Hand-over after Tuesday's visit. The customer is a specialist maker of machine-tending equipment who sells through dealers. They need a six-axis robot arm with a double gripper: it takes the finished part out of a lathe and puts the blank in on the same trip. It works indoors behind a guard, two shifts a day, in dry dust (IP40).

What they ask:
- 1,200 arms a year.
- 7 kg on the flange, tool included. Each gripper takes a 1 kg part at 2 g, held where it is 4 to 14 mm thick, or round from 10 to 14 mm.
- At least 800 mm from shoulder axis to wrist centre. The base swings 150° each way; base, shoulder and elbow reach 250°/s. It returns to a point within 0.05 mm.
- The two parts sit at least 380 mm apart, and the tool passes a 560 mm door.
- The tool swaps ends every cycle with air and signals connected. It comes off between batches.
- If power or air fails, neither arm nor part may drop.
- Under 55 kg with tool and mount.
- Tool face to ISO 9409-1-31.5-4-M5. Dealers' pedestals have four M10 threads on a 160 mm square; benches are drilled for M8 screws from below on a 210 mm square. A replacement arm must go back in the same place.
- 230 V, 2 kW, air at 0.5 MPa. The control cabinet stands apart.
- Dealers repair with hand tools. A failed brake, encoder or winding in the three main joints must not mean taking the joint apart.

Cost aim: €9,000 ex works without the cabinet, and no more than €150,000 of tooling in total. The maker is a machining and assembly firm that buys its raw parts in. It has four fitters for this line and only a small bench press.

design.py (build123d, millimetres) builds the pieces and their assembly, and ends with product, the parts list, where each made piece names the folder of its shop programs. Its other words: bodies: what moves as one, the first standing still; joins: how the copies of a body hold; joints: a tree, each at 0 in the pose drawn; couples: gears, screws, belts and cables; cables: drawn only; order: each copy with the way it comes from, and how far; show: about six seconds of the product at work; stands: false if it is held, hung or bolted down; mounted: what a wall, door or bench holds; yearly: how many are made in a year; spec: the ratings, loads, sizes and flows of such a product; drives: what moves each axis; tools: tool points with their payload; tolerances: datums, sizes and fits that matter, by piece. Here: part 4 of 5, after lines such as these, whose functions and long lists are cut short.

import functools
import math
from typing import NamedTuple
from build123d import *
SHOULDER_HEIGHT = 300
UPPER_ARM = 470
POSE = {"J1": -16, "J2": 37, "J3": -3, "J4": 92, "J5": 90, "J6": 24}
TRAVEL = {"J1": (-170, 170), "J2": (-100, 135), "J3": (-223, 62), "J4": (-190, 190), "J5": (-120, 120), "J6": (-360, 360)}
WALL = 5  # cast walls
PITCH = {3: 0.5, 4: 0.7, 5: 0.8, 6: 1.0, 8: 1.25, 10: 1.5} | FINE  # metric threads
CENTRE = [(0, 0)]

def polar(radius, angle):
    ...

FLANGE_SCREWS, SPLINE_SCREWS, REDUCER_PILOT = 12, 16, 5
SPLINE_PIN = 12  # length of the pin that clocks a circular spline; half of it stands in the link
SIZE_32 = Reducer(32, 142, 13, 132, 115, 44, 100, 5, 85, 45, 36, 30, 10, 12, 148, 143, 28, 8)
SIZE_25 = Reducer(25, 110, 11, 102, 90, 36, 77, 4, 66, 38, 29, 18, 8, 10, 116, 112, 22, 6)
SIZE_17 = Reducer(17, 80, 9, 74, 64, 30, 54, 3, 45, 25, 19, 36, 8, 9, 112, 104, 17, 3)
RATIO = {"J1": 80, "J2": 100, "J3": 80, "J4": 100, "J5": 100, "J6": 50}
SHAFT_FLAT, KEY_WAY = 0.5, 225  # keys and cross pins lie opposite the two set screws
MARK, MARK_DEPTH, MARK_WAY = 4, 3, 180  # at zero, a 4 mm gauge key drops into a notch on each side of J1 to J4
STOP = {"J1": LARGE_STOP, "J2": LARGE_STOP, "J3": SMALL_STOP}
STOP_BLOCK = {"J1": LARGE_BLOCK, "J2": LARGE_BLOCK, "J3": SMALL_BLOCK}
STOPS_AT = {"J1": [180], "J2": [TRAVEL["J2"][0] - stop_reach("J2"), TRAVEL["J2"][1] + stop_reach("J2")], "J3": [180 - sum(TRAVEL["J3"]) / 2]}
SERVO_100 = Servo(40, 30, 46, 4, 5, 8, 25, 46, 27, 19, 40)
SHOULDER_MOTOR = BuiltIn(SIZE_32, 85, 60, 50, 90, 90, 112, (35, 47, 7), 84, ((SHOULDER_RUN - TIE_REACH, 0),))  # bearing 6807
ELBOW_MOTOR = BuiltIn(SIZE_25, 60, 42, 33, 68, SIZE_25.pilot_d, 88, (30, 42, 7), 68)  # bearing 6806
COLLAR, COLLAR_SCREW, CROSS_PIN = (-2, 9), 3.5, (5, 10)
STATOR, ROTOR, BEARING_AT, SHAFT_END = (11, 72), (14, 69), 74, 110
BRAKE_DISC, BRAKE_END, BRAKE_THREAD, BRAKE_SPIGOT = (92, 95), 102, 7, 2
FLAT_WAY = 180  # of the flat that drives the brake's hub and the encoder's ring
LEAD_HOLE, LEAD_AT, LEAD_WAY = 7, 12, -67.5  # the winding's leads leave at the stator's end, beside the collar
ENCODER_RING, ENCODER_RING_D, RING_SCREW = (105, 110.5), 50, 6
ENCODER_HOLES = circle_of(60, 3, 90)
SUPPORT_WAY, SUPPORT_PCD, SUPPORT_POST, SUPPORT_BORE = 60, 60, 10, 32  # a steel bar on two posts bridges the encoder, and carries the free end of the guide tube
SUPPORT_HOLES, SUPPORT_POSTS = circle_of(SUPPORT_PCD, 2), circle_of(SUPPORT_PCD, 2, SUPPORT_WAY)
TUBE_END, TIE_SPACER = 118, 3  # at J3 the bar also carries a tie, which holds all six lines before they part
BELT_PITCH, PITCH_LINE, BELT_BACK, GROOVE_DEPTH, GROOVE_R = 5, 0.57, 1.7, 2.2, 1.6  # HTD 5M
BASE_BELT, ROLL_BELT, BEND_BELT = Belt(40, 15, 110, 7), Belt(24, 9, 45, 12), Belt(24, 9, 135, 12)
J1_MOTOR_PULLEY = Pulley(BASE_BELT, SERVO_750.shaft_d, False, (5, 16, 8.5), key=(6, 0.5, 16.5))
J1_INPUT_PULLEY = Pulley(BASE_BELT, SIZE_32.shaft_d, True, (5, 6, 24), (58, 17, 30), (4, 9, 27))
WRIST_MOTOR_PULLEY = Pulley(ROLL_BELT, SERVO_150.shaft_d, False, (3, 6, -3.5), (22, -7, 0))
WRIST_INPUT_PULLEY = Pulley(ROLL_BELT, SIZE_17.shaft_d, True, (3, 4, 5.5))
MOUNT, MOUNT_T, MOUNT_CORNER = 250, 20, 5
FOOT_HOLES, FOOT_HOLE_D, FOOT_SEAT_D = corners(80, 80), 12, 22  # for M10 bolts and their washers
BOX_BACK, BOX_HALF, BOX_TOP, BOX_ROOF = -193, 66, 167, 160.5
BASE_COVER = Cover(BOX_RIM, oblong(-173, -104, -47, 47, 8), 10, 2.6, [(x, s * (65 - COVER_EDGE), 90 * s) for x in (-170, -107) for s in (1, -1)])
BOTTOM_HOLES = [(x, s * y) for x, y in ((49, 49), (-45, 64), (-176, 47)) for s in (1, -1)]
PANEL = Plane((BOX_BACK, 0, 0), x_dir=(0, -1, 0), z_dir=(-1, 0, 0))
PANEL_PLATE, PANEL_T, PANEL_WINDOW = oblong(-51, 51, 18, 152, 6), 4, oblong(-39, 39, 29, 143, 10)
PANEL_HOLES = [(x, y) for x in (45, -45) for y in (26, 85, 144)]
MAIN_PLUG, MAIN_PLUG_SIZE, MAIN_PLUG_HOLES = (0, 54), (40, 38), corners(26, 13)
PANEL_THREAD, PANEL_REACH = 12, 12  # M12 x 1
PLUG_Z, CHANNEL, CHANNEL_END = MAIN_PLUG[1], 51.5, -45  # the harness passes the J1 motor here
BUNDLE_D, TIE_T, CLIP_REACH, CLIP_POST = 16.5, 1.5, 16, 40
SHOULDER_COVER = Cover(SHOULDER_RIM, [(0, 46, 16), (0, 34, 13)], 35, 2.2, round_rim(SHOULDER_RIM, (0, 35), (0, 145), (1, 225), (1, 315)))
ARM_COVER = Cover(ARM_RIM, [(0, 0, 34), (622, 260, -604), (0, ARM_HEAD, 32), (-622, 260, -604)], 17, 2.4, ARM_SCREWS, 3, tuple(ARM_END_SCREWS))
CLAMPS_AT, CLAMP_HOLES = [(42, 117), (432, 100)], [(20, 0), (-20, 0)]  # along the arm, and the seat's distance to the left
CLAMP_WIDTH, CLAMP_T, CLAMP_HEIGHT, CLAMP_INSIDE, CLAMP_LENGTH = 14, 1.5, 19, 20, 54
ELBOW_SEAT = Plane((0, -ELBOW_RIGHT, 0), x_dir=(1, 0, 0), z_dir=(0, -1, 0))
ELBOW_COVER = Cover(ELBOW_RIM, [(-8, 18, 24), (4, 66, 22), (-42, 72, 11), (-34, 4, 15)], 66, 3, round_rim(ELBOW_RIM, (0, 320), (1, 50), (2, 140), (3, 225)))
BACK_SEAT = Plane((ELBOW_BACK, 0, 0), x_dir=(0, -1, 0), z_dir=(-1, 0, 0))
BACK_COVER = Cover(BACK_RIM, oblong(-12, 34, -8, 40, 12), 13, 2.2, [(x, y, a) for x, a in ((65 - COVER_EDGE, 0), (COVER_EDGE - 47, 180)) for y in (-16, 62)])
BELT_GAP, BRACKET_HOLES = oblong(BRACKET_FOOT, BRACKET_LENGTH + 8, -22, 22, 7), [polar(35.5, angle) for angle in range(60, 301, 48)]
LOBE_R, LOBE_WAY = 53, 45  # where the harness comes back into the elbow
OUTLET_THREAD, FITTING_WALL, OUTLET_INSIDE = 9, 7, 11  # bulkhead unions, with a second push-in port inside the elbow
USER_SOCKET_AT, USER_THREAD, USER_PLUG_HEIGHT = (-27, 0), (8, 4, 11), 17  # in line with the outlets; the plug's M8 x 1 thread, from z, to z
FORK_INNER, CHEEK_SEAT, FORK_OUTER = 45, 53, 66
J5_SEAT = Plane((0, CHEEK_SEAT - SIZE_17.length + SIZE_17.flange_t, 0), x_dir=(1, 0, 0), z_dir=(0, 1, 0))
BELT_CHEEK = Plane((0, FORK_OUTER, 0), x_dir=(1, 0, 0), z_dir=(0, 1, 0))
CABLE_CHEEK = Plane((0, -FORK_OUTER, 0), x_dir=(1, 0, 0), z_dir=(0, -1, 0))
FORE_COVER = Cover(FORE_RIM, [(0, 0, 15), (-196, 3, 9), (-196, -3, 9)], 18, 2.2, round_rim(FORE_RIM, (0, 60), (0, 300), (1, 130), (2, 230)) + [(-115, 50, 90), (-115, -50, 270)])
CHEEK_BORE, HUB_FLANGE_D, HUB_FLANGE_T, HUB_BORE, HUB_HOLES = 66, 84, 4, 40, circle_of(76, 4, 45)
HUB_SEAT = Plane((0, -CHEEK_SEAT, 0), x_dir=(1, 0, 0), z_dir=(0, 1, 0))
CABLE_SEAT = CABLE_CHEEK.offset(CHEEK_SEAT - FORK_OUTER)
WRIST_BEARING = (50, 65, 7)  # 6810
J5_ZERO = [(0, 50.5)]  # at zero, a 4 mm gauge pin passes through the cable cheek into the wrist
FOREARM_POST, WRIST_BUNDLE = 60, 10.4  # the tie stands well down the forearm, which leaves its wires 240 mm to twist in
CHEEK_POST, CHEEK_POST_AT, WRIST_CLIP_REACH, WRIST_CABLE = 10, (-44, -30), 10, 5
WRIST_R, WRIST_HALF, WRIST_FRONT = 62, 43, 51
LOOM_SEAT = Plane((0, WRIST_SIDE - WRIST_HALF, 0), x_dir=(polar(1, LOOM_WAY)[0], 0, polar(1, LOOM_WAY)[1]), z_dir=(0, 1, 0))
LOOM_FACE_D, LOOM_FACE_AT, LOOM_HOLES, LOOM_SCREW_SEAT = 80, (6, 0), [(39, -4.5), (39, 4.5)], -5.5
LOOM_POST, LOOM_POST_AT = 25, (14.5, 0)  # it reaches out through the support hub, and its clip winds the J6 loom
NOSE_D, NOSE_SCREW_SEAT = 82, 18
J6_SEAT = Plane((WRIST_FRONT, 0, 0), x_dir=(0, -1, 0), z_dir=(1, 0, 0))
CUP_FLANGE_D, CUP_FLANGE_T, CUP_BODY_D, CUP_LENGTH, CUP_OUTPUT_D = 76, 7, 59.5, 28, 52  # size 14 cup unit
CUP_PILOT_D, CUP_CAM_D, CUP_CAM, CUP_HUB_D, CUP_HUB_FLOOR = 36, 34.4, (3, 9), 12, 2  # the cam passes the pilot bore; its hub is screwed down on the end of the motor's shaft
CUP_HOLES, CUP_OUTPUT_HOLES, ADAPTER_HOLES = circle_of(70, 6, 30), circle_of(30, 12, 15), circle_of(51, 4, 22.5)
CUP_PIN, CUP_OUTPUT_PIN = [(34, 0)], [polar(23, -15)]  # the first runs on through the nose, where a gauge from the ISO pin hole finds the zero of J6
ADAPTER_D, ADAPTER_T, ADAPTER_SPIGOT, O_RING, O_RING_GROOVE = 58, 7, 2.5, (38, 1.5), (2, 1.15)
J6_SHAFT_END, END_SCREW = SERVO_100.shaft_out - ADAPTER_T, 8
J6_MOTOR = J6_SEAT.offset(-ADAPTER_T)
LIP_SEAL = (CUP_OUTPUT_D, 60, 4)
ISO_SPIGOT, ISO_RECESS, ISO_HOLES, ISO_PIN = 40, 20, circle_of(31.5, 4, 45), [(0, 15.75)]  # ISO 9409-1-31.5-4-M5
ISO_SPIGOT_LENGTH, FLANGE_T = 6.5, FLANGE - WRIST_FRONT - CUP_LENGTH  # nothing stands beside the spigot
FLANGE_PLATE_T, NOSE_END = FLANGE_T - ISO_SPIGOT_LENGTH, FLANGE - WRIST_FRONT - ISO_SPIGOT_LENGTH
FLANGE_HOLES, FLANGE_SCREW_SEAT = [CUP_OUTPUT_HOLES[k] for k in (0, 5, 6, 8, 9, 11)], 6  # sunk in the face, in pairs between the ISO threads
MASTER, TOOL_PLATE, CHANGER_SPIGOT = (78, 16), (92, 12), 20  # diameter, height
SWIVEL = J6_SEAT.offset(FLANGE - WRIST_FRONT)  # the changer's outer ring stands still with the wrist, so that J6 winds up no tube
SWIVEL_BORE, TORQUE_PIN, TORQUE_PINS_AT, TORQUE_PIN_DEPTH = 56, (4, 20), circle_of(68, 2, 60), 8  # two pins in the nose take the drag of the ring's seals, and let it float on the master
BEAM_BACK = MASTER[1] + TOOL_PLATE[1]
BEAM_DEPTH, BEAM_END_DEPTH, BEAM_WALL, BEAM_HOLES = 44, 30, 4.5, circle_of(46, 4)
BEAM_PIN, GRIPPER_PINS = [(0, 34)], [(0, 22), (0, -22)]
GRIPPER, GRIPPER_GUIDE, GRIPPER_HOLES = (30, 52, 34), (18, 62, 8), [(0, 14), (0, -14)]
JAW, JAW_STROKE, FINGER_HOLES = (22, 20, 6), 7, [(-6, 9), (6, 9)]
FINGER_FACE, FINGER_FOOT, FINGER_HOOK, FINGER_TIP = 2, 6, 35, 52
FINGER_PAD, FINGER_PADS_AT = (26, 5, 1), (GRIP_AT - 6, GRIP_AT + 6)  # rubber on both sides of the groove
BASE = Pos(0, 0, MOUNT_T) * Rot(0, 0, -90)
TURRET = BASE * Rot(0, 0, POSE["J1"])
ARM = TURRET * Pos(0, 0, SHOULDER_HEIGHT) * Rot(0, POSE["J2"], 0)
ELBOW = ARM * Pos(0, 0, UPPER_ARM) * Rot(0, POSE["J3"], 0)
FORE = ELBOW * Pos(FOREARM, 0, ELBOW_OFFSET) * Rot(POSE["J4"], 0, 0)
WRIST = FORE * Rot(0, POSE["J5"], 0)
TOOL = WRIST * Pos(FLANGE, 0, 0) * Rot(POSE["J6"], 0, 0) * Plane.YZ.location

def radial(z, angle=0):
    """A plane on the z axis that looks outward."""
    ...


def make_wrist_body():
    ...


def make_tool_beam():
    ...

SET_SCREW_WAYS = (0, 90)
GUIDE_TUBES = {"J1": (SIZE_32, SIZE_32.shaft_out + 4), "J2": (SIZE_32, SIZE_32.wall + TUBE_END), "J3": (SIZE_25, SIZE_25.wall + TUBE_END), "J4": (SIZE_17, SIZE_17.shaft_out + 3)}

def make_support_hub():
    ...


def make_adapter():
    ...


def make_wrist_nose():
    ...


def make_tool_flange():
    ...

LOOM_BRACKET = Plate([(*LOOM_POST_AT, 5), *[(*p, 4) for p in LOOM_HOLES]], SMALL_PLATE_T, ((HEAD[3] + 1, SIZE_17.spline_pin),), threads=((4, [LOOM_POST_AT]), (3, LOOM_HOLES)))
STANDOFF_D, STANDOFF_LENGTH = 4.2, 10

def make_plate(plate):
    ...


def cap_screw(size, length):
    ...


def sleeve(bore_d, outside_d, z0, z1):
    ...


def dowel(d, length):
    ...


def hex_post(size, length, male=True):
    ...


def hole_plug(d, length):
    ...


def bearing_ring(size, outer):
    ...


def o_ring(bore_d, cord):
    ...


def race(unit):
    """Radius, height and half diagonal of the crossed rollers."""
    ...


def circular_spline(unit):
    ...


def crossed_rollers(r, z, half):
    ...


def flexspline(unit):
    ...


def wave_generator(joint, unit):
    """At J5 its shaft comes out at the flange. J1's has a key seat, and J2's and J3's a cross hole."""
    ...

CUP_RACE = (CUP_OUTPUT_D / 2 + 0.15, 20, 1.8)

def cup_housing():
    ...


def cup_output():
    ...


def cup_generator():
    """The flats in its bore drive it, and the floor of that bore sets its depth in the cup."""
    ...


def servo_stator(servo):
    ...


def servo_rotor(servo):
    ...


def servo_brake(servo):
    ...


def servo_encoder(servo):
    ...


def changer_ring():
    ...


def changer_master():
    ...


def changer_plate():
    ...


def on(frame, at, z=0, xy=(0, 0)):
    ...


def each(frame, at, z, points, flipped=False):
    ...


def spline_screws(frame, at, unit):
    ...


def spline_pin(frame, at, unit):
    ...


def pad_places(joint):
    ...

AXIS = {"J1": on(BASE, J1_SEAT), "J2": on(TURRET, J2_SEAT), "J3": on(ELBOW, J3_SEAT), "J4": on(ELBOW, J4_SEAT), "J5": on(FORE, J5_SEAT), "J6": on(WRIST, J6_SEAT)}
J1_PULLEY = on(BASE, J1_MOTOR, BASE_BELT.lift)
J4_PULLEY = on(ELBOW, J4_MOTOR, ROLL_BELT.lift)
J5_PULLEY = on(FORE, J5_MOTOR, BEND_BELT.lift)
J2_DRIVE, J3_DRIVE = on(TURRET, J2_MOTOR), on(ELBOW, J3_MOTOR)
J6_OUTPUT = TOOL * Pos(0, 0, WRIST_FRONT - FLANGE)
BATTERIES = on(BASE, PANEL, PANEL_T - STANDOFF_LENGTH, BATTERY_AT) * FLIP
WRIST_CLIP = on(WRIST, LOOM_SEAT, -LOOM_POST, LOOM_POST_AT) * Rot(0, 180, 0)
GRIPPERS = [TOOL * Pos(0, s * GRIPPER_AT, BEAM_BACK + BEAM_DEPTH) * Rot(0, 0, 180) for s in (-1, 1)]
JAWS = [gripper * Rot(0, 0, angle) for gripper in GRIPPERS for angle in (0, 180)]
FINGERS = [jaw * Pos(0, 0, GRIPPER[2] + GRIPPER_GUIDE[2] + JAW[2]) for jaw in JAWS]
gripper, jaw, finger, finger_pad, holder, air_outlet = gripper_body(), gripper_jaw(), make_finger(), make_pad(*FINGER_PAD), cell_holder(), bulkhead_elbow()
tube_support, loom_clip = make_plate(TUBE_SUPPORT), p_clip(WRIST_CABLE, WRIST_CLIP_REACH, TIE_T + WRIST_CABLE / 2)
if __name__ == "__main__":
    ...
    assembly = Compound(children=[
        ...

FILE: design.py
        on(FORE, J5_SEAT) * wave_generator("J5", SIZE_17),  # J5 wave generator-1
        on(WRIST, J5_SEAT) * circular_spline(SIZE_17),  # J5 circular spline-1
        on(WRIST, J5_SEAT) * crossed_rollers(*race(SIZE_17)),  # J5 crossed rollers-1
        on(FORE, J5_SEAT) * flexspline(SIZE_17),  # J5 flexspline-1
        *[at * cap_screw(3, 16) for at in spline_screws(WRIST, J5_SEAT, SIZE_17)],  # J5 spline screw
        spline_pin(WRIST, J5_SEAT, SIZE_17),  # J5 spline pin-1
        *[at * cap_screw(3, 16) for at in each(FORE, J5_SEAT, SIZE_17.length, SIZE_17.flange_holes)],  # J5 flange screw
        on(FORE, J5_SEAT, SIZE_17.length - 16.5, *SIZE_17.dowel_hole) * dowel(3, 16),  # J5 dowel-1
        on(FORE, HUB_SEAT) * make_support_hub(),  # Support hub-1
        *[at * cap_screw(3, 10) for at in each(FORE, HUB_SEAT, -HUB_FLANGE_T, HUB_HOLES, True)],  # Hub screw
        on(FORE, CABLE_SEAT, FORK_INNER + WALL + 1 - CHEEK_SEAT, *J5_ZERO) * hole_plug(MARK, WALL),  # J5 zero plug-1
        on(FORE, HUB_SEAT, CHEEK_SEAT - WRIST_HALF) * bearing_ring(WRIST_BEARING, False),  # J5 bearing inner ring-1
        on(WRIST, HUB_SEAT, CHEEK_SEAT - WRIST_HALF) * bearing_ring(WRIST_BEARING, True),  # J5 bearing outer ring-1

        WRIST * make_wrist_body(),  # Wrist body-1
        on(WRIST, LOOM_SEAT) * make_plate(LOOM_BRACKET),  # Loom bracket-1
        *[at * cap_screw(3, 10) for at in each(WRIST, LOOM_SEAT, LOOM_SCREW_SEAT, LOOM_HOLES, True)],  # Loom bracket screw
        WRIST_CLIP * Pos(0, 0, -LOOM_POST) * hex_post(4, LOOM_POST),  # Wrist post-1
        WRIST_CLIP * loom_clip,  # Wrist clip-1
        WRIST_CLIP * Pos(0, 0, TIE_T) * cap_screw(4, 8),  # Wrist clip screw-1
        on(WRIST, J6_MOTOR) * servo_stator(SERVO_100),  # J6 stator-1
        on(WRIST, J6_MOTOR) * servo_rotor(SERVO_100),  # J6 rotor-1
        on(WRIST, J6_MOTOR) * servo_brake(SERVO_100),  # J6 brake-1
        on(WRIST, J6_MOTOR) * servo_encoder(SERVO_100),  # J6 encoder-1
        *[at * cap_screw(4, 10) for at in each(WRIST, J6_MOTOR, -SERVO_100.flange_t, SERVO_100.holes, True)],  # J6 motor screw
        on(WRIST, J6_SEAT) * make_adapter(),  # J6 adapter-1
        *[at * cap_screw(3, 12) for at in each(WRIST, J6_MOTOR, 0, ADAPTER_HOLES, True)],  # Adapter screw
        on(WRIST, J6_SEAT, O_RING_GROOVE[1] / 2) * o_ring(*O_RING),  # J6 O-ring-1
        on(WRIST, J6_SEAT) * cup_generator(),  # J6 wave generator-1
        on(WRIST, J6_SEAT, J6_SHAFT_END + CUP_HUB_FLOOR) * cap_screw(3, END_SCREW),  # J6 end screw-1
        on(WRIST, J6_SEAT) * cup_housing(),  # J6 circular spline-1
        on(WRIST, J6_SEAT) * crossed_rollers(*CUP_RACE),  # J6 crossed rollers-1
        J6_OUTPUT * cup_output(),  # J6 flexspline-1
        on(WRIST, J6_SEAT, -5, *CUP_PIN) * dowel(MARK, 16),  # J6 dowel-1
        on(WRIST, J6_SEAT) * make_wrist_nose(),  # Wrist nose-1
        *[at * cap_screw(3, 25) for at in each(WRIST, J6_SEAT, NOSE_SCREW_SEAT, CUP_HOLES)],  # Nose screw
        on(WRIST, J6_SEAT, NOSE_END - LIP_SEAL[2] - 0.4) * sleeve(LIP_SEAL[0] - 0.6, LIP_SEAL[1] + 0.3, 0, LIP_SEAL[2]),  # J6 seal-1
        TOOL * Pos(0, 0, -FLANGE_T) * make_tool_flange(),  # Tool flange-1
        *[at * cap_screw(3, 12) for at in each(TOOL, Plane.XY, FLANGE_SCREW_SEAT - FLANGE_T, FLANGE_HOLES)],  # Tool flange screw
        on(TOOL, Plane.XY, FLANGE_PLATE_T - FLANGE_T - 10, *CUP_OUTPUT_PIN) * dowel(3, 10),  # Tool flange dowel-1

        on(TOOL, Plane.XY, -6, *ISO_PIN) * dowel(5, 12),  # Tool dowel-1
        *[at * dowel(*TORQUE_PIN) for at in each(WRIST, J6_SEAT, NOSE_END - TORQUE_PIN_DEPTH, TORQUE_PINS_AT)],  # Torque pin
        on(WRIST, SWIVEL) * changer_ring(),  # Changer ring-1
        TOOL * changer_master(),  # Changer master-1
        TOOL * changer_plate(),  # Changer tool plate-1
        *[at * cap_screw(5, 16) for at in each(TOOL, Plane.XY, 8, ISO_HOLES)],  # Changer screw
        TOOL * make_tool_beam(),  # Tool beam-1
        *[at * cap_screw(5, 16) for at in each(TOOL, Plane.XY, BEAM_BACK + 6, BEAM_HOLES)],  # Beam screw
        on(TOOL, Plane.XY, BEAM_BACK - 6, *BEAM_PIN) * dowel(5, 12),  # Beam dowel-1
        *[at * dowel(4, 12) for place in GRIPPERS for at in each(place, Plane.XY, -6, GRIPPER_PINS)],  # Gripper dowel
        *[at * gripper for at in GRIPPERS],  # Gripper
        *[at * cap_screw(5, 20) for place in GRIPPERS for at in each(place, Plane.XY, -12, GRIPPER_HOLES, True)],  # Gripper screw
        *[at * jaw for at in JAWS],  # Jaw
        *[at * finger for at in FINGERS],  # Finger
        *[at * finger_pad for place in FINGERS for at in each(place, Plane.XZ, -FINGER_FACE, [(0, z) for z in FINGER_PADS_AT])],  # Finger pad
        *[at * cap_screw(3, 10) for place in FINGERS for at in each(place, Plane.XY, FINGER_FOOT, FINGER_HOLES)],  # Finger screw
    ])


# ================================================================ the product
LINKS = {"base": BASE, "turret": TURRET, "upper arm": ARM, "elbow": ELBOW, "forearm": FORE, "wrist": WRIST, "flange": TOOL}
PIECES, BODIES, COUNT = {}, {name: [] for name in LINKS}, {}


def piece(name, body, entry, count=1):
    """Lists a piece; its copies ride on one body, or on those of a list in turn."""
    riders = [body] * count if isinstance(body, str) else body
    PIECES[name], COUNT[name] = entry, len(riders)
    for k, rider in enumerate(riders, 1):
        BODIES.setdefault(rider, []).append(f"{name}-{k}")


def made(name, body, material, finish, count=1):
    piece(name, body, {"folder": name.lower().replace(" ", "_"), "material": material, "finish": finish}, count)


def standard(name, body, size, count=1):
    piece(name, body, {"bought": size}, count)

def bought(name, body, sold_as, material, finish, grams, count=1, threads=()):
    piece(name, body, {"bought": sold_as, "material": material, "finish": finish, "grams": grams, **({"threads": list(threads)} if threads else {})}, count)


def hardened_pin(name, body, d, length, count=1):
    bought(name, body, f"hardened dowel pin {d} x {length}, ISO 8734", "bearing steel 100Cr6", "steel", round(d * d * length / 162), count)


def threads_at(size, z0, z1, points=CENTRE, male=False, pitch=None):
    return [{"male": male, "d": size, "pitch": pitch or PITCH[size], "from": [*p, z0], "to": [*p, z1]} for p in points]


def hexagon_spacer(name, body, length, count=1):
    threads = threads_at(4, 0, -6, male=True) + threads_at(4, length, length - 8)
    bought(name, body, f"hexagon spacer M4 x {length}, male and female", "free-cutting steel 11SMnPb30", "zinc steel", round(length / 3.3), count, threads)


def radial_threads(size, z, r0, r1, ways=SET_SCREW_WAYS):
    return [{"male": False, "d": size, "pitch": PITCH[size], "from": [*polar(r1, angle), z], "to": [*polar(r0, angle), z]} for angle in ways]


def catalogue_pulley(name, body, pulley, material, finish, grams):
    belt, (size, _, z) = pulley.belt, pulley.set_screw
    sold_as = f"HTD pulley {belt.teeth}-5M-{belt.width}, bore {pulley.bore_d}" + ", with keyway" * bool(pulley.key) + ", with flanges" * pulley.flanged
    bought(name, body, sold_as, material, finish, grams, threads=radial_threads(size, z, pulley.bore_d / 2, (pulley.hub[0] if pulley.hub else belt.outside_d) / 2))


def copies(*names):
    return [copy for name in names for copy in ([name] if name not in COUNT else [f"{name}-{k + 1}" for k in range(COUNT[name])])]


CAST, BAR, PAINT, COVER_WHITE, STEEL = "aluminium A356", "aluminium 6061-T6", "#e9eae6 paint", "#e9eae6 plastic", "steel C45"
REDUCER_PARTS, SERVO_PARTS = ("circular spline", "crossed rollers", "flexspline", "wave generator"), ("stator", "rotor", "brake", "encoder")

for name, body in (("Base", "base"), ("Turret", "turret"), ("Upper arm", "upper arm"), ("Elbow housing", "elbow"), ("Forearm", "forearm"), ("Wrist body", "wrist")):
    made(name, body, CAST, PAINT)
for name, body, cover in (("Base", "base", BASE_COVER), ("Shoulder", "turret", SHOULDER_COVER), ("Arm", "upper arm", ARM_COVER), ("Elbow", "elbow", ELBOW_COVER), ("Back", "elbow", BACK_COVER)):
    made(f"{name} cover", body, "ABS V0", COVER_WHITE)
    made(f"{name} gasket", body, "foam", "#8d8f8c rubber")
    standard(f"{name} cover screw", body, "ISO4762 M4x12", len(cover.screws))
made("Forearm cover", "forearm", "ABS V0", COVER_WHITE, 2)
made("Forearm gasket", "forearm", "foam", "black rubber", 2)
for name in ("Belt cover screw", "Cable cover screw"):
    standard(name, "forearm", "ISO4762 M4x12", len(FORE_COVER.screws))

# joint: the unit, who carries its circular spline and its flexspline, its grams, and the lengths of its spline and flange screws
for joint, unit, fixed, output, grams, spline_screw, flange_screw in (("J1", SIZE_32, "base", "turret", 3600, 20, 25), ("J2", SIZE_32, "turret", "upper arm", 3600, 20, 25), ("J3", SIZE_25, "elbow", "upper arm", 1650, 16, 20),
                                                                      ("J4", SIZE_17, "elbow", "forearm", 800, 16, 16), ("J5", SIZE_17, "wrist", "forearm", 800, 16, 16)):
    sold_as = f"hollow strain wave reducer, size {unit.size}, {RATIO[joint]}:1, with crossed roller bearing" + (", input at the flange" if joint == "J5" else "")
    bought(f"{joint} circular spline", fixed, sold_as, STEEL, "steel", round(0.46 * grams), threads=threads_at(unit.screw, 0, 3 * unit.screw + 1, unit.spline_holes))
    bought(f"{joint} crossed rollers", fixed, sold_as, "bearing steel 100Cr6", "chrome", round(0.01 * grams))
    bought(f"{joint} flexspline", output, sold_as, STEEL, "blackened steel", round(0.35 * grams))
    bought(f"{joint} wave generator", f"{joint} input", sold_as, STEEL, "steel", round(0.18 * grams))
    standard(f"{joint} spline screw", fixed, f"ISO4762 M{unit.screw}x{spline_screw}", len(SHOULDER_MOTOR.sunk_holes) if joint in ("J2", "J3") else SPLINE_SCREWS)
    standard(f"{joint} spline pin", fixed, f"ISO2338 {unit.screw}x{SPLINE_PIN}")
    standard(f"{joint} flange screw", output, f"ISO4762 M{unit.screw}x{flange_screw}", FLANGE_SCREWS - 2 * (joint in STOP))
    if joint in GUIDE_TUBES:
        made(f"{joint} guide tube", output, "acetal (POM)", "#f2efe2 plastic")
        piece(f"{joint} seal", fixed, {"folder": f"size_{unit.size}_seal", "material": "felt", "finish": "black felt" if joint == "J4" else "#8d8f8c felt"})
    if joint in STOP:
        stop, count = STOP[joint], len(STOPS_AT[joint])
        hardened_pin(f"{joint} dowel", output, unit.dowel, stop.dog_pin_length)
        standard(f"{joint} dog screw", output, f"ISO4762 M{unit.screw}x{stop.dog_screw_length}", 2)
        made(f"{joint} stop pad", output, "rubber NBR", "black rubber", 2)
        hardened_pin(f"{joint} stop pin", fixed, unit.dowel, stop.pin_length, len(STOP_BLOCK[joint].pins) * count)
        standard(f"{joint} stop screw", fixed, f"ISO4762 M{unit.screw}x{stop.screw_length}", 2 * count)
    else:
        standard(f"{joint} dowel", output, "ISO2338 3x16")
for name, bodies in (("Large stop block", ["base", "turret", "turret"]), ("Large stop dog", ["turret", "upper arm"]), ("Small stop block", "elbow"), ("Small stop dog", "upper arm")):
    made(name, bodies, "wear steel 450 HB", "blackened steel")
BLOCKS = {"J1": copies("Large stop block")[:1], "J2": copies("Large stop block")[1:], "J3": copies("Small stop block")}
DOG = {"J1": "Large stop dog-1", "J2": "Large stop dog-2", "J3": "Small stop dog-1"}
CUP_UNIT = f"cup strain wave reducer, size 14, {RATIO['J6']}:1, with crossed roller bearing"
bought("J6 circular spline", "wrist", CUP_UNIT, STEEL, "steel", 230, threads=threads_at(3, 0, 8, ADAPTER_HOLES))
bought("J6 crossed rollers", "wrist", CUP_UNIT, "bearing steel 100Cr6", "chrome", 10)
bought("J6 flexspline", "flange", CUP_UNIT, STEEL, "blackened steel", 130, threads=threads_at(3, CUP_LENGTH, CUP_LENGTH - 7, CUP_OUTPUT_HOLES))
bought("J6 wave generator", "J6 input", CUP_UNIT, STEEL, "steel", 40)
standard("J6 end screw", "J6 input", f"ISO4762 M3x{END_SCREW}")
standard("J6 dowel", "wrist", f"ISO2338 {MARK}x16")

for joint, body, rotor, watts, grams in (("J1", "base", "J1 motor", 750, 2900), ("J4", "elbow", "J4 motor", 150, 700), ("J5", "forearm", "J5 motor", 150, 700), ("J6", "wrist", "J6 input", 100, 560)):
    sold_as = f"AC servo motor 200 V {watts} W, to {6000 if joint == 'J1' else 7000} rpm, with 24 V spring brake and absolute encoder" + ", shaft sealed and tapped M3" * (joint == "J6")
    for part, rider, finish, share in (("stator", body, "black paint", 0.52), ("rotor", rotor, "steel", 0.2), ("brake", body, "dark grey paint", 0.23), ("encoder", body, "#a02020 plastic", 0.05)):
        bought(f"{joint} {part}", rider, sold_as, "PBT-GF30" if part == "encoder" else STEEL, finish, round(share * grams),
               threads=threads_at(3, SERVO_100.shaft_out, SERVO_100.shaft_out - END_SCREW) if (joint, part) == ("J6", "rotor") else ())
    standard(f"{joint} motor screw", body, "ISO4762 " + {"J1": "M6x14", "J4": "M4x12"}.get(joint, "M4x10"), 4)
for joint, body, belt, screws, plate_screw, on_motor, on_input in (("J1", "base", BASE_BELT, 4, "M5x14", "M5x16", "M5x6"), ("J4", "elbow", ROLL_BELT, 3, "M4x14", "M3x6", "M3x4"), ("J5", "forearm", BEND_BELT, 2, "M4x12", "M3x6", "M3x4")):
    made(f"{joint} motor plate", body, *((BAR, "aluminium") if joint == "J4" else ("mild steel S235", "zinc steel")))
    standard(f"{joint} plate washer", body, f"ISO7089 {plate_screw[:2]}", screws)
    standard(f"{joint} plate screw", body, f"ISO4762 {plate_screw}", screws)
    standard(f"{joint} motor set screw", f"{joint} motor", f"ISO4026 {on_motor}", 2)
    standard(f"{joint} input set screw", f"{joint} input", f"ISO4026 {on_input}", 2)
    bought(f"{joint} belt", body, f"toothed belt {2 * belt.centres + belt.teeth * BELT_PITCH:.0f}-5M-{belt.width}", "rubber CR", "black rubber", round(belt.width * belt.centres / 60))
catalogue_pulley("J1 motor pulley", "J1 motor", J1_MOTOR_PULLEY, "aluminium 7075-T6", "anodised aluminium", 115)
catalogue_pulley("J1 input pulley", "J1 input", J1_INPUT_PULLEY, "aluminium 7075-T6", "anodised aluminium", 100)
catalogue_pulley("Wrist motor pulley", ["J4 motor", "J5 motor"], WRIST_MOTOR_PULLEY, "aluminium 7075-T6", "anodised aluminium", 33)
catalogue_pulley("Wrist input pulley", ["J4 input", "J5 input"], WRIST_INPUT_PULLEY, STEEL, "blackened steel", 52)
for name, (width, z0, z1) in (("J1 motor", J1_MOTOR_PULLEY.key), ("J1 input", J1_INPUT_PULLEY.key)):
    bought(f"{name} key", name, f"parallel key DIN 6885 A {width} x {width} x {z1 - z0:g}", STEEL, "steel", round(width * width * (z1 - z0) / 135))
made("J4 motor bracket", "elbow", BAR, "aluminium")
standard("J4 bracket screw", "elbow", "ISO4762 M3x16", len(BRACKET_HOLES))

for joint, body, motor, watts, grams, bearing, torque, brake_grams in (("J2", "turret", SHOULDER_MOTOR, 1000, 1600, 6807, 5, 572), ("J3", "elbow", ELBOW_MOTOR, 500, 820, 6806, 2.5, 330)):
    rotor, sold_as, brake = f"{joint} input", f"frameless servo motor 200 V {watts} W, {motor.stator_d} mm, stack {ROTOR[1] - ROTOR[0]} mm", f"hollow spring brake 24 V {8 + 2 * torque:g} W, {torque} N m"
    made(f"{joint} motor housing", body, BAR, "aluminium")
    made(f"{joint} rotor shaft", rotor, STEEL, "blackened steel")
    bought(f"{joint} stator", body, sold_as, "electrical steel M270-35A", "copper", round(0.8 * grams))
    bought(f"{joint} rotor", rotor, sold_as, STEEL, "nickel", round(0.2 * grams))
    bought(f"{joint} bearing outer ring", body, f"ball bearing {bearing}-2RS", "bearing steel 100Cr6", "steel", 17)
    bought(f"{joint} bearing inner ring", rotor, f"ball bearing {bearing}-2RS", "bearing steel 100Cr6", "steel", 10)
    tapped = threads_at(3, BRAKE_END, BRAKE_END - BRAKE_THREAD, [*ENCODER_HOLES, polar(motor.socket_screw_r, LEAD_WAY)]) + threads_at(4, BRAKE_END, BRAKE_END - BRAKE_THREAD, [*SUPPORT_POSTS, *motor.tie_holes])
    bought(f"{joint} brake", body, brake, STEEL, "dark grey paint", brake_grams, threads=tapped)
    bought(f"{joint} brake disc", rotor, brake, STEEL, "#6a5638 paint", 45)
    encoder = f"hollow-shaft absolute kit encoder, bore {motor.bearing[0]}, 5 V, RS-485, 20 bits a turn; it counts turns on a 3.6 V battery, to 6000 rpm"
    bought(f"{joint} encoder", body, encoder, "PBT-GF30", "black plastic", 22)
    bought(f"{joint} encoder ring", rotor, encoder, "stainless steel 430", "blackened steel", 50, threads=radial_threads(3, sum(ENCODER_RING) / 2, motor.bearing[0] / 2, ENCODER_RING_D / 2, (FLAT_WAY,)))
    standard(f"{joint} ring screw", rotor, f"ISO4026 M3x{RING_SCREW}")
    standard(f"{joint} encoder screw", body, "ISO4762 M3x8", len(ENCODER_HOLES))
    hexagon_spacer(f"{joint} support post", body, SUPPORT_POST, len(SUPPORT_POSTS))
    standard(f"{joint} support screw", body, "ISO4762 M4x10", len(SUPPORT_HOLES))
    bought(f"{joint} motor socket", body, "keyed and latched socket with a mounting ear, 4 contacts for 400 V 16 A and 8 for signals", "PBT-GF30 V0", "light grey plastic", 8)
    standard(f"{joint} socket screw", body, "ISO4762 M3x8")
    standard(f"{joint} housing screw", body, "ISO4762 M5x30" if joint == "J2" else "ISO4762 M4x25", len(motor.housing_holes))
    standard(f"{joint} set screw", rotor, f"ISO4026 M{motor.reducer.screw}x6", 2)
    standard(f"{joint} cross pin", rotor, "ISO2338 {}x{}".format(*CROSS_PIN))
    standard(f"{joint} brake screw", body, "ISO4762 M3x25", 3)
    bought(f"{joint} tube grommet", body, f"grommet for a {SUPPORT_BORE} mm hole, bore {motor.reducer.tube_d}", "rubber NBR", "black rubber", 2)
    bought(f"{joint} earth terminal", body, "toothed ring terminal M3", "brass C260", "nickel", 0.5)
    standard(f"{joint} earth screw", body, "ISO4762 M3x8")
made("Tube support", ["turret", "elbow"], "mild steel S235", "zinc steel")

made("Mounting plate", "base", BAR, "#b4b7b2 paint")
standard("Foot dowel", "base", "ISO2338 6x16")
bought("Foot diamond pin", "base", "diamond locating pin 6 x 16", "bearing steel 100Cr6", "steel", 3)
standard("Foot washer", "base", "ISO7089 M10", 4)
standard("Foot bolt", "base", "ISO4762 M10x30", 4)
made("Bottom plate", "base", "steel DC01", "zinc steel")
made("Connector plate", "base", "mild steel S235", "zinc steel")
standard("Bottom screw", "base", "ISO7380 M4x8", len(BOTTOM_HOLES))
bought("Clip post", "base", f"hexagon spacer M4 x {CLIP_POST}, female", "free-cutting steel 11SMnPb30", "zinc steel", 11, threads=threads_at(4, 0, 8) + threads_at(4, CLIP_POST, CLIP_POST - 8))
standard("Clip post screw", "base", "ISO7380 M4x8")
bought("Harness clip", "base", "cable clip for a 17 mm bundle, with a latch that opens", "PA6", "black plastic", 2)
standard("Clip screw", "base", "ISO4762 M4x8")
standard("Panel screw", "base", "ISO7380 M4x10", len(PANEL_HOLES))
bought("Main receptacle", "base", "keyed panel receptacle for six motors, brakes and encoders, 42 contacts, 400 V 16 A, and a leading earth contact", "aluminium A380", "dark grey paint", 160)
standard("Receptacle screw", "base", "ISO4762 M4x8", 4)
bought("User receptacle", "base", "keyed M12 panel receptacle, 12 pins, 30 V 1.5 A", "brass C360", "black plastic", 18, threads=threads_at(PANEL_THREAD, 0, -PANEL_REACH, male=True, pitch=1))
bought("Air inlet", "base", "push-in bulkhead fitting for 6 mm tube", "brass C360", "black plastic", 16, threads=threads_at(PANEL_THREAD, 0, -PANEL_REACH, male=True, pitch=1))
standard("Panel nut", "base", "ISO4035 M12x1", 2)
bought("Earth terminal", ["base", "upper arm"], "toothed ring terminal M4", "brass C260", "nickel", 1)
standard("Earth screw", "base", "ISO4762 M4x6")
standard("Arm earth screw", "upper arm", "ISO4762 M4x8")
standard("Board standoff", "base", f"STANDOFF M3x{STANDOFF_LENGTH}", 4)
made("Battery board", "base", "FR4", "#1d6b3a plastic")
standard("Battery board screw", "base", "ISO4762 M3x6", 4)
bought("Cell holder", "base", "AA cell holder for boards", "PP", "black plastic", 4, 2)
bought("Backup cell", "base", "primary cell ER14505, 3.6 V", "stainless steel 304", "#6a3fa0 plastic", 18, 2)
made("Cable clamp", "upper arm", "steel DC01", "zinc steel", len(CLAMPS_AT))
standard("Clamp screw", "upper arm", "ISO4762 M4x8", 2 * len(CLAMPS_AT))
bought("Clamp sleeve", "upper arm", "slit foam sleeve for a 17 mm cable bundle", "foam", "black rubber", 1, len(CLAMPS_AT))
for name, body in (("Turret tie", "turret"), ("J3 tie", "elbow"), ("Elbow tie", "elbow"), ("Forearm tie", "forearm")):
    bought(name, body, f"cable tie 4.8 x {150 if body == 'forearm' else 200} with a mounting eye for M4", "PA6", "black plastic", 1)
standard("Turret tie screw", "turret", "ISO4762 M4x8")
bought("J3 tie spacer", "elbow", f"round spacer 4.3 x 7 x {TIE_SPACER}", "brass C360", "brass", 0.6)
standard("J3 tie screw", "elbow", "ISO4762 M4x8")
hexagon_spacer("Forearm post", "forearm", FOREARM_POST)
for name, body, length in (("Cheek", "forearm", CHEEK_POST), ("Wrist", "wrist", LOOM_POST)):
    hexagon_spacer(f"{name} post", body, length)
    bought(f"{name} clip", body, f"cable clip for {WRIST_CABLE} mm, with a latch that opens", "PA6", "black plastic", 1)
    standard(f"{name} clip screw", body, "ISO4762 M4x8")
made("Loom bracket", "wrist", "mild steel S235", "zinc steel")
standard("Loom bracket screw", "wrist", "ISO4762 M3x10", len(LOOM_HOLES))
standard("Tie screw", ["elbow", "forearm"], "ISO4762 M4x8")
bought("Valve manifold", "elbow", "manifold with two solenoid valves 24 V 1 W, 0.7 MPa, keyed sockets for 12 cores in and 9 through, and push-in ports for 6 mm tube in and 4 mm out", BAR, "light grey plastic", 130)
standard("Valve screw", "elbow", "ISO4762 M3x16", 2)
bought("Air outlet", "elbow", "swivelling bulkhead elbow M9 x 0.75, push-in for 4 mm tube at both ends", "brass C360", "black plastic", 8, 2, threads_at(OUTLET_THREAD, 0, -FITTING_WALL - 1, male=True))
PLUG_THREAD = {"size": USER_THREAD[0], "z0": USER_THREAD[2], "z1": USER_THREAD[1], "pitch": 1}
bought("User socket", "elbow", "keyed M8 panel socket, 12 contacts, 30 V 1 A, mounting thread M9 x 0.75", "brass C360", "nickel", 7, threads=threads_at(OUTLET_THREAD, 0, -FITTING_WALL - 1, male=True) + threads_at(**PLUG_THREAD, male=True))
bought("Tool lead plug", "elbow", "angled M8 plug, 12 contacts, 30 V 1 A, moulded on its lead", "TPU", "light grey plastic", 5, threads=threads_at(**PLUG_THREAD))
made("Support hub", "forearm", BAR, "aluminium")
standard("Hub screw", "forearm", "ISO4762 M3x10", 4)
bought("J5 zero plug", "forearm", f"rubber plug for a {MARK} mm hole", "rubber NBR", "black rubber", 0.1)
bought("J5 bearing inner ring", "forearm", "ball bearing 6810-2RS", "bearing steel 100Cr6", "steel", 20)
bought("J5 bearing outer ring", "wrist", "ball bearing 6810-2RS", "bearing steel 100Cr6", "steel", 32)
made("J6 adapter", "wrist", BAR, "aluminium")
standard("Adapter screw", "wrist", "ISO4762 M3x12", 4)
standard("J6 O-ring", "wrist", f"ORING {O_RING[0]}x{O_RING[1]}")
made("Wrist nose", "wrist", BAR, PAINT)
standard("Nose screw", "wrist", "ISO4762 M3x25", len(CUP_HOLES))
bought("J6 seal", "wrist", "shaft lip seal 52 x 60 x 4", "rubber NBR", "black rubber", 4)
made("Tool flange", "flange", STEEL, "nickel")
standard("Tool flange screw", "flange", "ISO4762 M3x12", len(FLANGE_HOLES))
standard("Tool flange dowel", "flange", "ISO2338 3x10")
standard("Tool dowel", "flange", "ISO2338 5x12")
standard("Torque pin", "wrist", "ISO2338 {}x{}".format(*TORQUE_PIN), len(TORQUE_PINS_AT))
CHANGER = "mechanical tool changer for ISO 9409-1-31.5, with a rotary feed-through: two air passages with push-in ports, and a slip ring for six signals, 30 V 1 A"
bought("Changer ring", "wrist", CHANGER, BAR, "#54463a paint", 110)
bought("Changer master", "flange", CHANGER, BAR, "aluminium", 130)
bought("Changer tool plate", "flange", CHANGER, BAR, "aluminium", 200, threads=threads_at(5, BEAM_BACK, MASTER[1], BEAM_HOLES))
standard("Changer screw", "flange", "ISO4762 M5x16", 4)
made("Tool beam", "flange", CAST, "#161616 paint")
standard("Beam screw", "flange", "ISO4762 M5x16", 4)
standard("Beam dowel", "flange", "ISO2338 5x12")
standard("Gripper dowel", "flange", "ISO2338 4x12", 2 * len(GRIPPER_PINS))
AIR_GRIPPER, JAW_NAMES = "pneumatic parallel gripper, two 16 mm cylinders, spring closed, with 24 V switches for jaws open and part gripped", ["upper jaw 1", "upper jaw 2", "lower jaw 1", "lower jaw 2"]
bought("Gripper", "flange", AIR_GRIPPER, BAR, "aluminium", 190, 2, threads_at(5, 0, 10, GRIPPER_HOLES))
standard("Gripper screw", "flange", "ISO4762 M5x20", 4)
bought("Jaw", JAW_NAMES, AIR_GRIPPER, "stainless steel 420", "steel", 24, threads=threads_at(3, GRIPPER[2] + GRIPPER_GUIDE[2] + JAW[2], GRIPPER[2] + GRIPPER_GUIDE[2] + 0.05, FINGER_HOLES))
made("Finger", JAW_NAMES, "aluminium 6063-T6", "#161616 paint")
made("Finger pad", [name for name in JAW_NAMES for _ in FINGER_PADS_AT], "rubber NBR", "black rubber")
standard("Finger screw", [name for name in JAW_NAMES for _ in FINGER_HOLES], "ISO4762 M3x10")

# joint: the casting that carries its circular spline, and the one that carries its flange
CARRIERS = {"J1": ("Base-1", "Turret-1"), "J2": ("Turret-1", "Upper arm-1"), "J3": ("Elbow housing-1", "Upper arm-1"), "J4": ("Elbow housing-1", "Forearm-1"), "J5": ("Wrist body-1", "Forearm-1")}
# The pins in aluminium, but for the J4 dowel, and the stators, rotors and cross pins of J2 and J3 are bonded with retaining compound; felt seals and pads with contact adhesive.
JOINS = [[f"{joint} dowel-1", flange, "press" if joint == "J4" else "glue"] for joint, (_, flange) in CARRIERS.items()]
JOINS += [[f"{joint} spline pin-1", spline, "glue"] for joint, (spline, _) in CARRIERS.items()]
JOINS += [[pin, CARRIERS[joint][0], "glue"] for joint in STOP for pin in copies(f"{joint} stop pin")]
JOINS += [[pad, DOG[joint], "glue"] for joint in STOP for pad in copies(f"{joint} stop pad")]
JOINS += [[f"{joint} seal-1", CARRIERS[joint][0], "glue"] for joint in GUIDE_TUBES] + [["J6 seal-1", "Wrist nose-1", "press"]]
JOINS += [["J6 dowel-1", "Wrist body-1", "glue"], ["Tool flange dowel-1", "Tool flange-1", "glue"]] + [[pin, "Tool beam-1", "glue"] for pin in copies("Beam dowel", "Gripper dowel")]
JOINS += [[pin, "Wrist nose-1", "glue"] for pin in copies("Torque pin")]
JOINS += [[pad, f"Finger-{k // 2 + 1}", "glue"] for k, pad in enumerate(copies("Finger pad"))]
for joint in ("J2", "J3"):
    JOINS += [[f"{joint} {a}-1", f"{joint} {b}-1", how] for a, b, how in (("stator", "motor housing", "glue"), ("rotor", "rotor shaft", "glue"), ("cross pin", "rotor shaft", "glue"),
                                                                          ("bearing outer ring", "motor housing", "press"), ("bearing inner ring", "rotor shaft", "press"))]
JOINS += [[bush, support, "snap"] for bush, support in zip(copies("J2 tube grommet", "J3 tube grommet"), copies("Tube support"))]
JOINS += [[pin, "Mounting plate-1", "glue"] for pin in copies("Foot dowel", "Foot diamond pin")]
JOINS += [[standoff, "Connector plate-1", "press"] for standoff in copies("Board standoff")]
JOINS += [join for holder, cell in zip(copies("Cell holder"), copies("Backup cell")) for join in ([holder, "Battery board-1", "solder"], [cell, holder, "snap"])]
JOINS += [["J5 bearing inner ring-1", "Support hub-1", "press"], ["J5 bearing outer ring-1", "Wrist body-1", "press"], ["Tool dowel-1", "Tool flange-1", "press"], ["J5 zero plug-1", "Forearm-1", "press"]]


def point(place, *xyz):
    return [round(v, 3) for v in (place * Pos(*xyz)).position]


def way(place, *xyz):
    return [round(v, 6) for v in ((place * Pos(*xyz)).position - place.position)]


def hinge(name, on_body, moves, place):
    travel = {"range": [end - POSE[name] for end in TRAVEL[name]]} if name in TRAVEL else {}
    return {"name": name, "type": "hinge", "on": on_body, "moves": moves, "at": point(place, 0, 0, 0), "axis": way(place, 0, 0, 1), **travel}


MOTOR_ON = {"J1": "base", "J2": "turret", "J3": "elbow", "J4": "elbow", "J5": "forearm", "J6": "wrist"}
BELTED = {"J1": (J1_PULLEY, "J1 motor pulley-1", "J1 input pulley-1"), "J4": (J4_PULLEY, "Wrist motor pulley-1", "Wrist input pulley-1"), "J5": (J5_PULLEY, "Wrist motor pulley-2", "Wrist input pulley-2")}
JOINTS = [hinge(joint, inner, outer, AXIS[joint]) for joint, inner, outer in zip(AXIS, LINKS, list(LINKS)[1:])]
JOINTS += [hinge(f"{joint} input", MOTOR_ON[joint], f"{joint} input", AXIS[joint]) for joint in AXIS]
JOINTS += [hinge(f"{joint} motor", MOTOR_ON[joint], f"{joint} motor", place) for joint, (place, _, _) in BELTED.items()]
JOINTS += [{"name": name, "type": "slide", "on": "flange", "moves": name, "at": point(place, 0, 13, 38), "axis": way(place, 0, 1, 0), "range": [0, JAW_STROKE]} for name, place in zip(JAW_NAMES, JAWS)]

# The flexspline turns against the wave generator. At J3 the circular spline rides on the moving link, and at J5 the motor rides with the flexspline.
TURNS = {joint: -ratio for joint, ratio in RATIO.items()} | {"J3": RATIO["J3"], "J5": RATIO["J5"] + 1}
COUPLES = [{"follows": f"{joint} input", "drive": joint, "ratio": ratio, "between": [f"{joint} wave generator-1", "J5 circular spline-1" if joint == "J5" else f"{joint} flexspline-1"], "unit": True} for joint, ratio in TURNS.items()]
COUPLES += [{"follows": f"{joint} motor", "drive": f"{joint} input", "between": [motor, driven], "belt": f"{joint} belt-1"} for joint, (_, motor, driven) in BELTED.items()]

# joint: the motor's rated torque, the reducer's limits for average and for peak torque (N m), and degrees a second. Motors give three times their rating for a moment.
EFFICIENCY = 0.75
DRAG = {"J4": 0.25, "J5": 0.25}  # what the seals and bearings of the small hollow reducers take from their motors
RATINGS = {"J1": (2.39, 217, 395, 375), "J2": (3.18, 281, 433, 300), "J3": (1.59, 113, 178, 375), "J4": (0.48, 51, 70, 410), "J5": (0.48, 51, 70, 410), "J6": (0.32, 9, 23, 660)}


def geared(joint, torque, limit):
    return round(min(RATIO[joint] * min(torque * EFFICIENCY, torque - DRAG.get(joint, 0)), limit))


DRIVES = [{"joint": joint, "by": [f"{joint} stator-1", f"{joint} rotor-1"], "rated": geared(joint, motor, rated), "peak": geared(joint, 3 * motor, peak), "speed": speed, "brake": True}
          for joint, (motor, rated, peak, speed) in RATINGS.items()]
DRIVES += [{"joint": name, "by": [f"Gripper-{k // 2 + 1}", f"Jaw-{k + 1}"], "rated": 40, "peak": 65, "speed": 60} for k, name in enumerate(JAW_NAMES)]


# ---------------------------------------------------------------- order of assembly
# Reducer screws are class 12.9. All screws and set screws go in with threadlocker, but for the earth screws, and the cover screws, which have a nylon patch and take 0.2 N m.
def put(names, place=None, side=1, travel=40):
    """Copies that come along the z axis of a place, from that side."""
    names = copies(*names) if isinstance(names, list) else copies(names)
    return {"put": names} if place is None else {"put": names, "from": way(place, 0, 0, side), "travel": travel}


def group(name, *steps):
    return {"group": name, "steps": list(steps)}


def parts(joint, names):
    return [f"{joint} {name}" for name in names]


def grubs(name, place):
    return [put(copy, place * radial(0, angle).location, 1, 25) for copy, angle in zip(copies(name), SET_SCREW_WAYS)]


def closed(name, place, screws=None, copy=1):
    return [put(f"{name} gasket-{copy}", place, 1, 80), put(f"{name} cover-{copy}", place, 1, 80), put(screws or f"{name} cover screw", place, 1, 70)]


def across(name, place, angle=KEY_WAY, travel=25):
    return put(name, place * radial(0, angle).location, 1, travel)


def belt_reducer(joint, place, side):
    key = [across("J1 input key", place)] if joint == "J1" else []
    tube = [put(f"{joint} guide tube", place, 1, 100)] if joint in GUIDE_TUBES else []
    return group(f"{joint} reducer", put(parts(joint, REDUCER_PARTS)), *key, put(BELTED[joint][2], place, side), *grubs(f"{joint} input set screw", place), *tube)


def motor_on_plate(joint):
    place, pulley, _ = BELTED[joint]
    key = [across("J1 motor key", place)] if joint == "J1" else []
    return group(f"{joint} motor", put(parts(joint, SERVO_PARTS)), put(f"{joint} motor plate", place), put(f"{joint} motor screw", place, -1, 150), *key, put(pulley, place), *grubs(f"{joint} motor set screw", place))


def rotor_on_reducer(joint, drive):
    return group(f"{joint} reducer", put(parts(joint, REDUCER_PARTS)), put(f"{joint} rotor shaft", drive), across(f"{joint} cross pin", drive), *grubs(f"{joint} set screw", drive),
                 put(f"{joint} rotor", drive, 1, 80), put(f"{joint} guide tube", drive, -1, 190))


def stator_in_link(joint, drive, support):
    """The spline's own screws hold the joint before the motor goes in. A ball-end key reaches the encoder ring's screw through the window."""
    tie = [{"put": ["Turret tie-1"], "path": [way(drive, 0, 0, 5), way(drive, -3, 0, 0), way(drive, 0, 0, 50)]}, put("Turret tie screw", drive, 1, 50)] if joint == "J2" else []
    return [put(f"{joint} spline screw", drive, 1, 160),
            group(f"{joint} housing", put(f"{joint} motor housing"), put(parts(joint, ("bearing outer ring", "bearing inner ring")), drive, -1, 95), put(f"{joint} stator", drive, -1, 85)),
            put(f"@{joint} housing", drive, 1, 150), put(f"{joint} housing screw", drive, 1, 160), put(f"{joint} earth terminal", drive, 1, 140), put(f"{joint} earth screw", drive, 1, 140),
            put(parts(joint, ("brake", "brake disc")), drive, 1, 60), put(f"{joint} brake screw", drive, 1, 65), put(f"{joint} motor socket", drive, 1, 60), put(f"{joint} socket screw", drive, 1, 50), *tie,
            put(parts(joint, ("encoder", "encoder ring")), drive), put(f"{joint} encoder screw", drive), {"put": [f"{joint} ring screw-1"], "path": [way(drive, *polar(20, FLAT_WAY), 0), way(drive, 0, 0, 50)]},
            put(f"{joint} support post", drive), group(f"{joint} support", put(support), put(f"{joint} tube grommet", drive)), put(f"@{joint} support", drive), put(f"{joint} support screw", drive)]


def stops_and_seal(joint):
    return [put(name, AXIS[joint], 1, 50) for name in (f"{joint} spline pin", f"{joint} stop pin", BLOCKS[joint], f"{joint} stop screw", f"{joint} seal")]


def reducer_on_link(joint, travel):
    steps = [put(f"{joint} dowel", AXIS[joint], -1), put(f"@{joint} reducer", AXIS[joint], -1, travel), put(f"{joint} flange screw", AXIS[joint], -1, 60)]
    if joint in STOP:
        pads = [put(pad, place, 1, 10) for pad, place in zip(copies(f"{joint} stop pad"), pad_places(joint))]
        steps += [group(f"{joint} dog", put(DOG[joint]), *pads), put(f"@{joint} dog", AXIS[joint], -1, 60), put(f"{joint} dog screw", AXIS[joint], -1, 70)]
    return steps


def looped(joint):
    return {"put": [f"{joint} belt-1"], "in_place": "threaded"}


BACK, SIDE, PANEL_PLACE, LOOM_PLACE = on(ELBOW, BACK_SEAT), on(ELBOW, ELBOW_SEAT), on(BASE, PANEL), on(WRIST, LOOM_SEAT)
ORDER = [
    put("Base"), *stops_and_seal("J1"),
    group("turret", put("Turret"), belt_reducer("J1", AXIS["J1"], -1), *reducer_on_link("J1", 60), *stops_and_seal("J2")),
    put("@turret", BASE, 1, 90), put("J1 spline screw", BASE, -1, 190),
    motor_on_plate("J1"),
    {"put": ["@J1 motor"], "path": [way(BASE, 0, 0, 0.5), way(BASE, -26, 0, 0), way(BASE, 0, 0, 47), way(BASE, -4.5, 0, 0), way(BASE, 0, 0, 118), way(BASE, -150, 0, 0)]},
    put("J1 plate washer", BASE, 1, 60), put("J1 plate screw", BASE, 1, 60), looped("J1"),
    group("upper arm", put("Upper arm"), rotor_on_reducer("J2", J2_DRIVE), *reducer_on_link("J2", 60), rotor_on_reducer("J3", J3_DRIVE), *reducer_on_link("J3", 60)),
    put("@upper arm", AXIS["J2"], 1, 170), *stator_in_link("J2", J2_DRIVE, "Tube support-1"),

    group("forearm", put("Forearm"), *[{"put": [copy], "path": [way(FORE, 35, 0, 0), way(FORE, 0, -100, 0)]} for copy in ("Forearm post-1", "Forearm tie-1", "Tie screw-2")],
          belt_reducer("J4", AXIS["J4"], -1), *reducer_on_link("J4", 40),
          group("wrist", put("Wrist body"), put("J5 spline pin", AXIS["J5"]), put("J6 dowel", TOOL),
                {"put": ["Loom bracket-1"], "path": [way(LOOM_PLACE, 0, 0, 3), way(LOOM_PLACE, -26, 0, 0), way(LOOM_PLACE, 0, 0, -50)]}, put("Loom bracket screw", LOOM_PLACE, -1)),
          put("@wrist", AXIS["J4"], 1, 140), put("J5 dowel", AXIS["J5"]),
          belt_reducer("J5", AXIS["J5"], 1), put("@J5 reducer", AXIS["J5"], 1, 60), put("J5 flange screw", AXIS["J5"]), put("J5 spline screw", AXIS["J5"], -1, 120),
          group("support", put("Support hub"), put(["J5 bearing inner ring", "J5 bearing outer ring"], AXIS["J5"], 1, 15)), put("@support", AXIS["J5"], -1), put("Hub screw", AXIS["J5"], -1),
          *[put(name, AXIS["J5"], -1) for name in ("Cheek post", "Cheek clip", "Cheek clip screw", "Wrist post", "Wrist clip", "Wrist clip screw")],
          motor_on_plate("J5"), put("@J5 motor", AXIS["J5"], 1, 130), put("J5 plate washer", AXIS["J5"]), put("J5 plate screw", AXIS["J5"]), looped("J5"),
          group("J6 drive", put(parts("J6", REDUCER_PARTS[:3])), put("J6 O-ring", TOOL, -1, 10),
                group("J6 motor", put(parts("J6", SERVO_PARTS)), put("J6 adapter", TOOL), put("J6 motor screw", TOOL, -1, 100), put("J6 wave generator", TOOL), put("J6 end screw", TOOL)),
                put("@J6 motor", TOOL, -1), put("Adapter screw", TOOL, -1, 110)),
          put("@J6 drive", TOOL, 1, 130), put("Wrist nose", TOOL), put("Nose screw", TOOL, 1, 50), put("J6 seal", TOOL),
          # The tool's dowel is pressed into the loose flange on a ring anvil, so that the J6 bearing takes none of the force.
          group("tool flange", put("Tool flange"), put("Tool dowel", TOOL)),
          *[put(name, TOOL) for name in ("@tool flange", "Tool flange dowel", "Tool flange screw", "Torque pin")]),
    group("elbow", put("Elbow housing"), *stops_and_seal("J3"), put("J4 spline pin", AXIS["J4"]), put("J4 seal", AXIS["J4"]),
          {"put": ["J4 motor bracket-1"], "path": [way(ELBOW, -5, 0, 0), way(ELBOW, 0, -9, -7), way(ELBOW, -180, 0, 0)]}, put("J4 bracket screw", AXIS["J4"]), put("@forearm", AXIS["J4"], 1, 80), put("J4 spline screw", BACK, 1, 200),
          motor_on_plate("J4"), {"put": ["@J4 motor"], "path": [way(ELBOW, -13, 0, 0), way(ELBOW, -7, 6.5, -6.5), way(ELBOW, 0, 0, -14), way(ELBOW, -170, 0, 0)]}, put("J4 plate washer", BACK, 1, 170), put("J4 plate screw", BACK, 1, 170), looped("J4")),
    put("@elbow", AXIS["J3"], -1, 160), *stator_in_link("J3", J3_DRIVE, "Tube support-2"), *[put(name, SIDE) for name in ("J3 tie spacer", "J3 tie", "J3 tie screw")],
    put("Valve manifold", SIDE), put("Valve screw", SIDE), put("Elbow tie", SIDE), put("Tie screw-1", SIDE), put(["Air outlet", "User socket"], ELBOW), put("Tool lead plug", ELBOW),
    *[put(name, AXIS["J2"], 1, 60) for name in ("Earth terminal-2", "Arm earth screw", "Clamp sleeve", "Cable clamp", "Clamp screw")],
    group("panel", put("Connector plate"), put("Board standoff", PANEL_PLACE), put(["User receptacle", "Air inlet"], PANEL_PLACE), put("Panel nut", PANEL_PLACE, -1),
          put("Earth terminal-1", PANEL_PLACE, -1), put("Earth screw", PANEL_PLACE, -1), put("Main receptacle", PANEL_PLACE, 1, 50), put("Receptacle screw", PANEL_PLACE),
          group("batteries", put("Battery board"), put("Cell holder", BATTERIES), put("Backup cell", BATTERIES)), put("@batteries", BATTERIES), put("Battery board screw", BATTERIES)),
    put("@panel", PANEL_PLACE, 1, 60), put("Panel screw", PANEL_PLACE),
    group("floor", put("Bottom plate"), put("Clip post", BASE), put("Clip post screw", BASE, -1), put("Harness clip", BASE), put("Clip screw", BASE)), put("@floor", BASE, -1, 80), put("Bottom screw", BASE, -1),
    *closed("Base", BASE), *closed("Shoulder", J2_DRIVE), *closed("Arm", AXIS["J2"]), *closed("Elbow", SIDE), *closed("Back", BACK),
    *closed("Forearm", on(FORE, BELT_CHEEK), "Belt cover screw"), put("J5 zero plug", AXIS["J5"], -1), *closed("Forearm", on(FORE, CABLE_CHEEK), "Cable cover screw", 2),
    group("mount", put("Mounting plate"), put(["Foot dowel", "Foot diamond pin"], BASE)), put("@mount", BASE, -1),
    *[{"put": [copy], "path": [way(BASE, 0, 0, 40), way(BASE, 0, 2.5 * y, 0)]} for name in ("Foot washer", "Foot bolt") for copy, (_, y) in zip(copies(name), FOOT_HOLES)],
    put(["Changer master", "Changer ring", "Changer tool plate"], TOOL), put("Changer screw", TOOL, 1, 50),
    group("tool", put("Tool beam"), put("Beam dowel", TOOL, -1), put("Gripper dowel", TOOL), put(["Gripper-1", "Jaw-1", "Jaw-2"], TOOL), put(["Gripper-2", "Jaw-3", "Jaw-4"], TOOL), put("Gripper screw", TOOL, -1, 50),
          *[group(f"finger {k + 1}", put(f"Finger-{k + 1}"), put(copies("Finger pad")[2 * k:2 * k + 2], place * Plane.XZ.location, 1, 10)) for k, place in enumerate(FINGERS)],
          *[put(f"@finger {k + 1}", TOOL) for k in range(len(FINGERS))], put("Finger screw", TOOL, 1, 65)),
    put("@tool", TOOL), put("Beam screw", TOOL, 1, 70),
]


# ---------------------------------------------------------------- cables and air lines
BEND = 3.2  # radius of a bend, in cable diameters
LANE_RADIUS = 6  # six cables lie round a seventh


def way_point(link, *xyz):
    return link, (LINKS[link] * Pos(*xyz)).position


def run(link, *points, at=Plane.XY):
    return [way_point(link, *at.from_local_coords(p)) for p in points]


def bent(d, corner_points):
    """A way that runs straight from corner to corner, and round each in an arc."""
    links, spots = zip(*corner_points)
    ways = [(b - a).normalized() for a, b in zip(spots, spots[1:])]
    through = [(links[0], spots[0], ways[0])]
    for link, corner, before, after in zip(links[1:], spots[1:], ways, ways[1:]):
        half = math.radians(before.get_angle(after)) / 2
        lead, sag = BEND * d * math.tan(half), BEND * d * (1 / math.cos(half) - 1)
        through += [(link, corner - before * lead, before), (link, corner + (after - before).normalized() * sag, (before + after).normalized()), (link, corner + after * lead, after)]
    return through + [(links[-1], spots[-1], ways[-1])]


def draped(points):
    """A way that hangs free; the first and the last of its points only aim its ends."""
    return [(link, here, ((here - before).normalized() + (after - here).normalized()).normalized()) for (_, before), (link, here), (_, after) in zip(points, points[1:], points[2:])]


def cable(d, finish, corner_points):
    return listed(d, finish, bent(d, corner_points))


def hanging(d, finish, points):
    return listed(d, finish, draped(points))


def listed(d, finish, through):
    return {"d": d, "finish": finish, "through": [[link, [round(v, 2) for v in place], [round(v, 4) for v in heading]] for link, place, heading in through]}


# The middle of the harness: it leaves the receptacle sideways, passes the J1 motor, and twists on the axes of J1
HOOD_X, HOOD_Y = BOX_BACK + 22, MAIN_PLUG_SIZE[0] / 2
SHOULDER_TURN, ELBOW_TURN, ELBOW_LOBE = -89, -114, polar(LOBE_R, LOBE_WAY)
OVER_HUB, IN_BOX = (seat + CLAMP_HEIGHT / 2 for _, seat in CLAMPS_AT)
HARNESS = (run("base", (HOOD_X, HOOD_Y, PLUG_Z), (HOOD_X, CHANNEL, PLUG_Z), (CHANNEL_END, CHANNEL, PLUG_Z), (0, 0, PLUG_Z))
           + run("turret", (0, 0, 245), (0, SHOULDER_TURN, 250), (0, SHOULDER_TURN, SHOULDER_HEIGHT))
           + run("upper arm", (0, OVER_HUB, 0), (0, OVER_HUB, 72), (0, IN_BOX, 106), (0, IN_BOX, UPPER_ARM))
           + run("elbow", (0, ELBOW_TURN, 0), (ELBOW_LOBE[0], ELBOW_TURN, ELBOW_LOBE[1]), (ELBOW_LOBE[0], 0, ELBOW_LOBE[1])))
J1_FOOT, J1_HEAD, J3_END = 3, 4, 11  # corners of the harness


def lane(angle):
    """The corners of one cable of the harness, which lies at that angle round the middle in J1."""
    spots = [place for _, place in HARNESS]
    ways = [(b - a).normalized() for a, b in zip(spots, spots[1:])]
    offsets = {J1_FOOT: Vector(way(TURRET, *polar(LANE_RADIUS, angle), 0))}
    for leg, known in [(k, k - 1) for k in range(J1_FOOT + 1, len(ways))] + [(k, k + 1) for k in reversed(range(J1_FOOT))]:
        mitre = (ways[leg] + ways[known]).normalized()
        offsets[leg] = offsets[known] - mitre * (2 * offsets[known].dot(mitre))
    shifts = [offsets[k] - ways[k] * (offsets[k].dot(ways[k + 1]) / (1 + ways[k].dot(ways[k + 1]))) for k in range(len(ways) - 1)]
    return [(link, place + shift) for (link, place), shift in zip(HARNESS, [offsets[0], *shifts, offsets[len(ways) - 1]])]


def from_panel(plug, z, angle):
    """From a fitting on the connector plate, over the harness, into its lane."""
    (link, foot), x = lane(angle)[J1_FOOT], BOX_BACK + 29
    return run("base", (BOX_BACK + PANEL_REACH - PANEL_T, -plug[0], plug[1]), (x, -plug[0], plug[1]), (x, CHANNEL, z), (-50, CHANNEL, z)) + [(link, Vector(foot.X, foot.Y, MOUNT_T + z))]
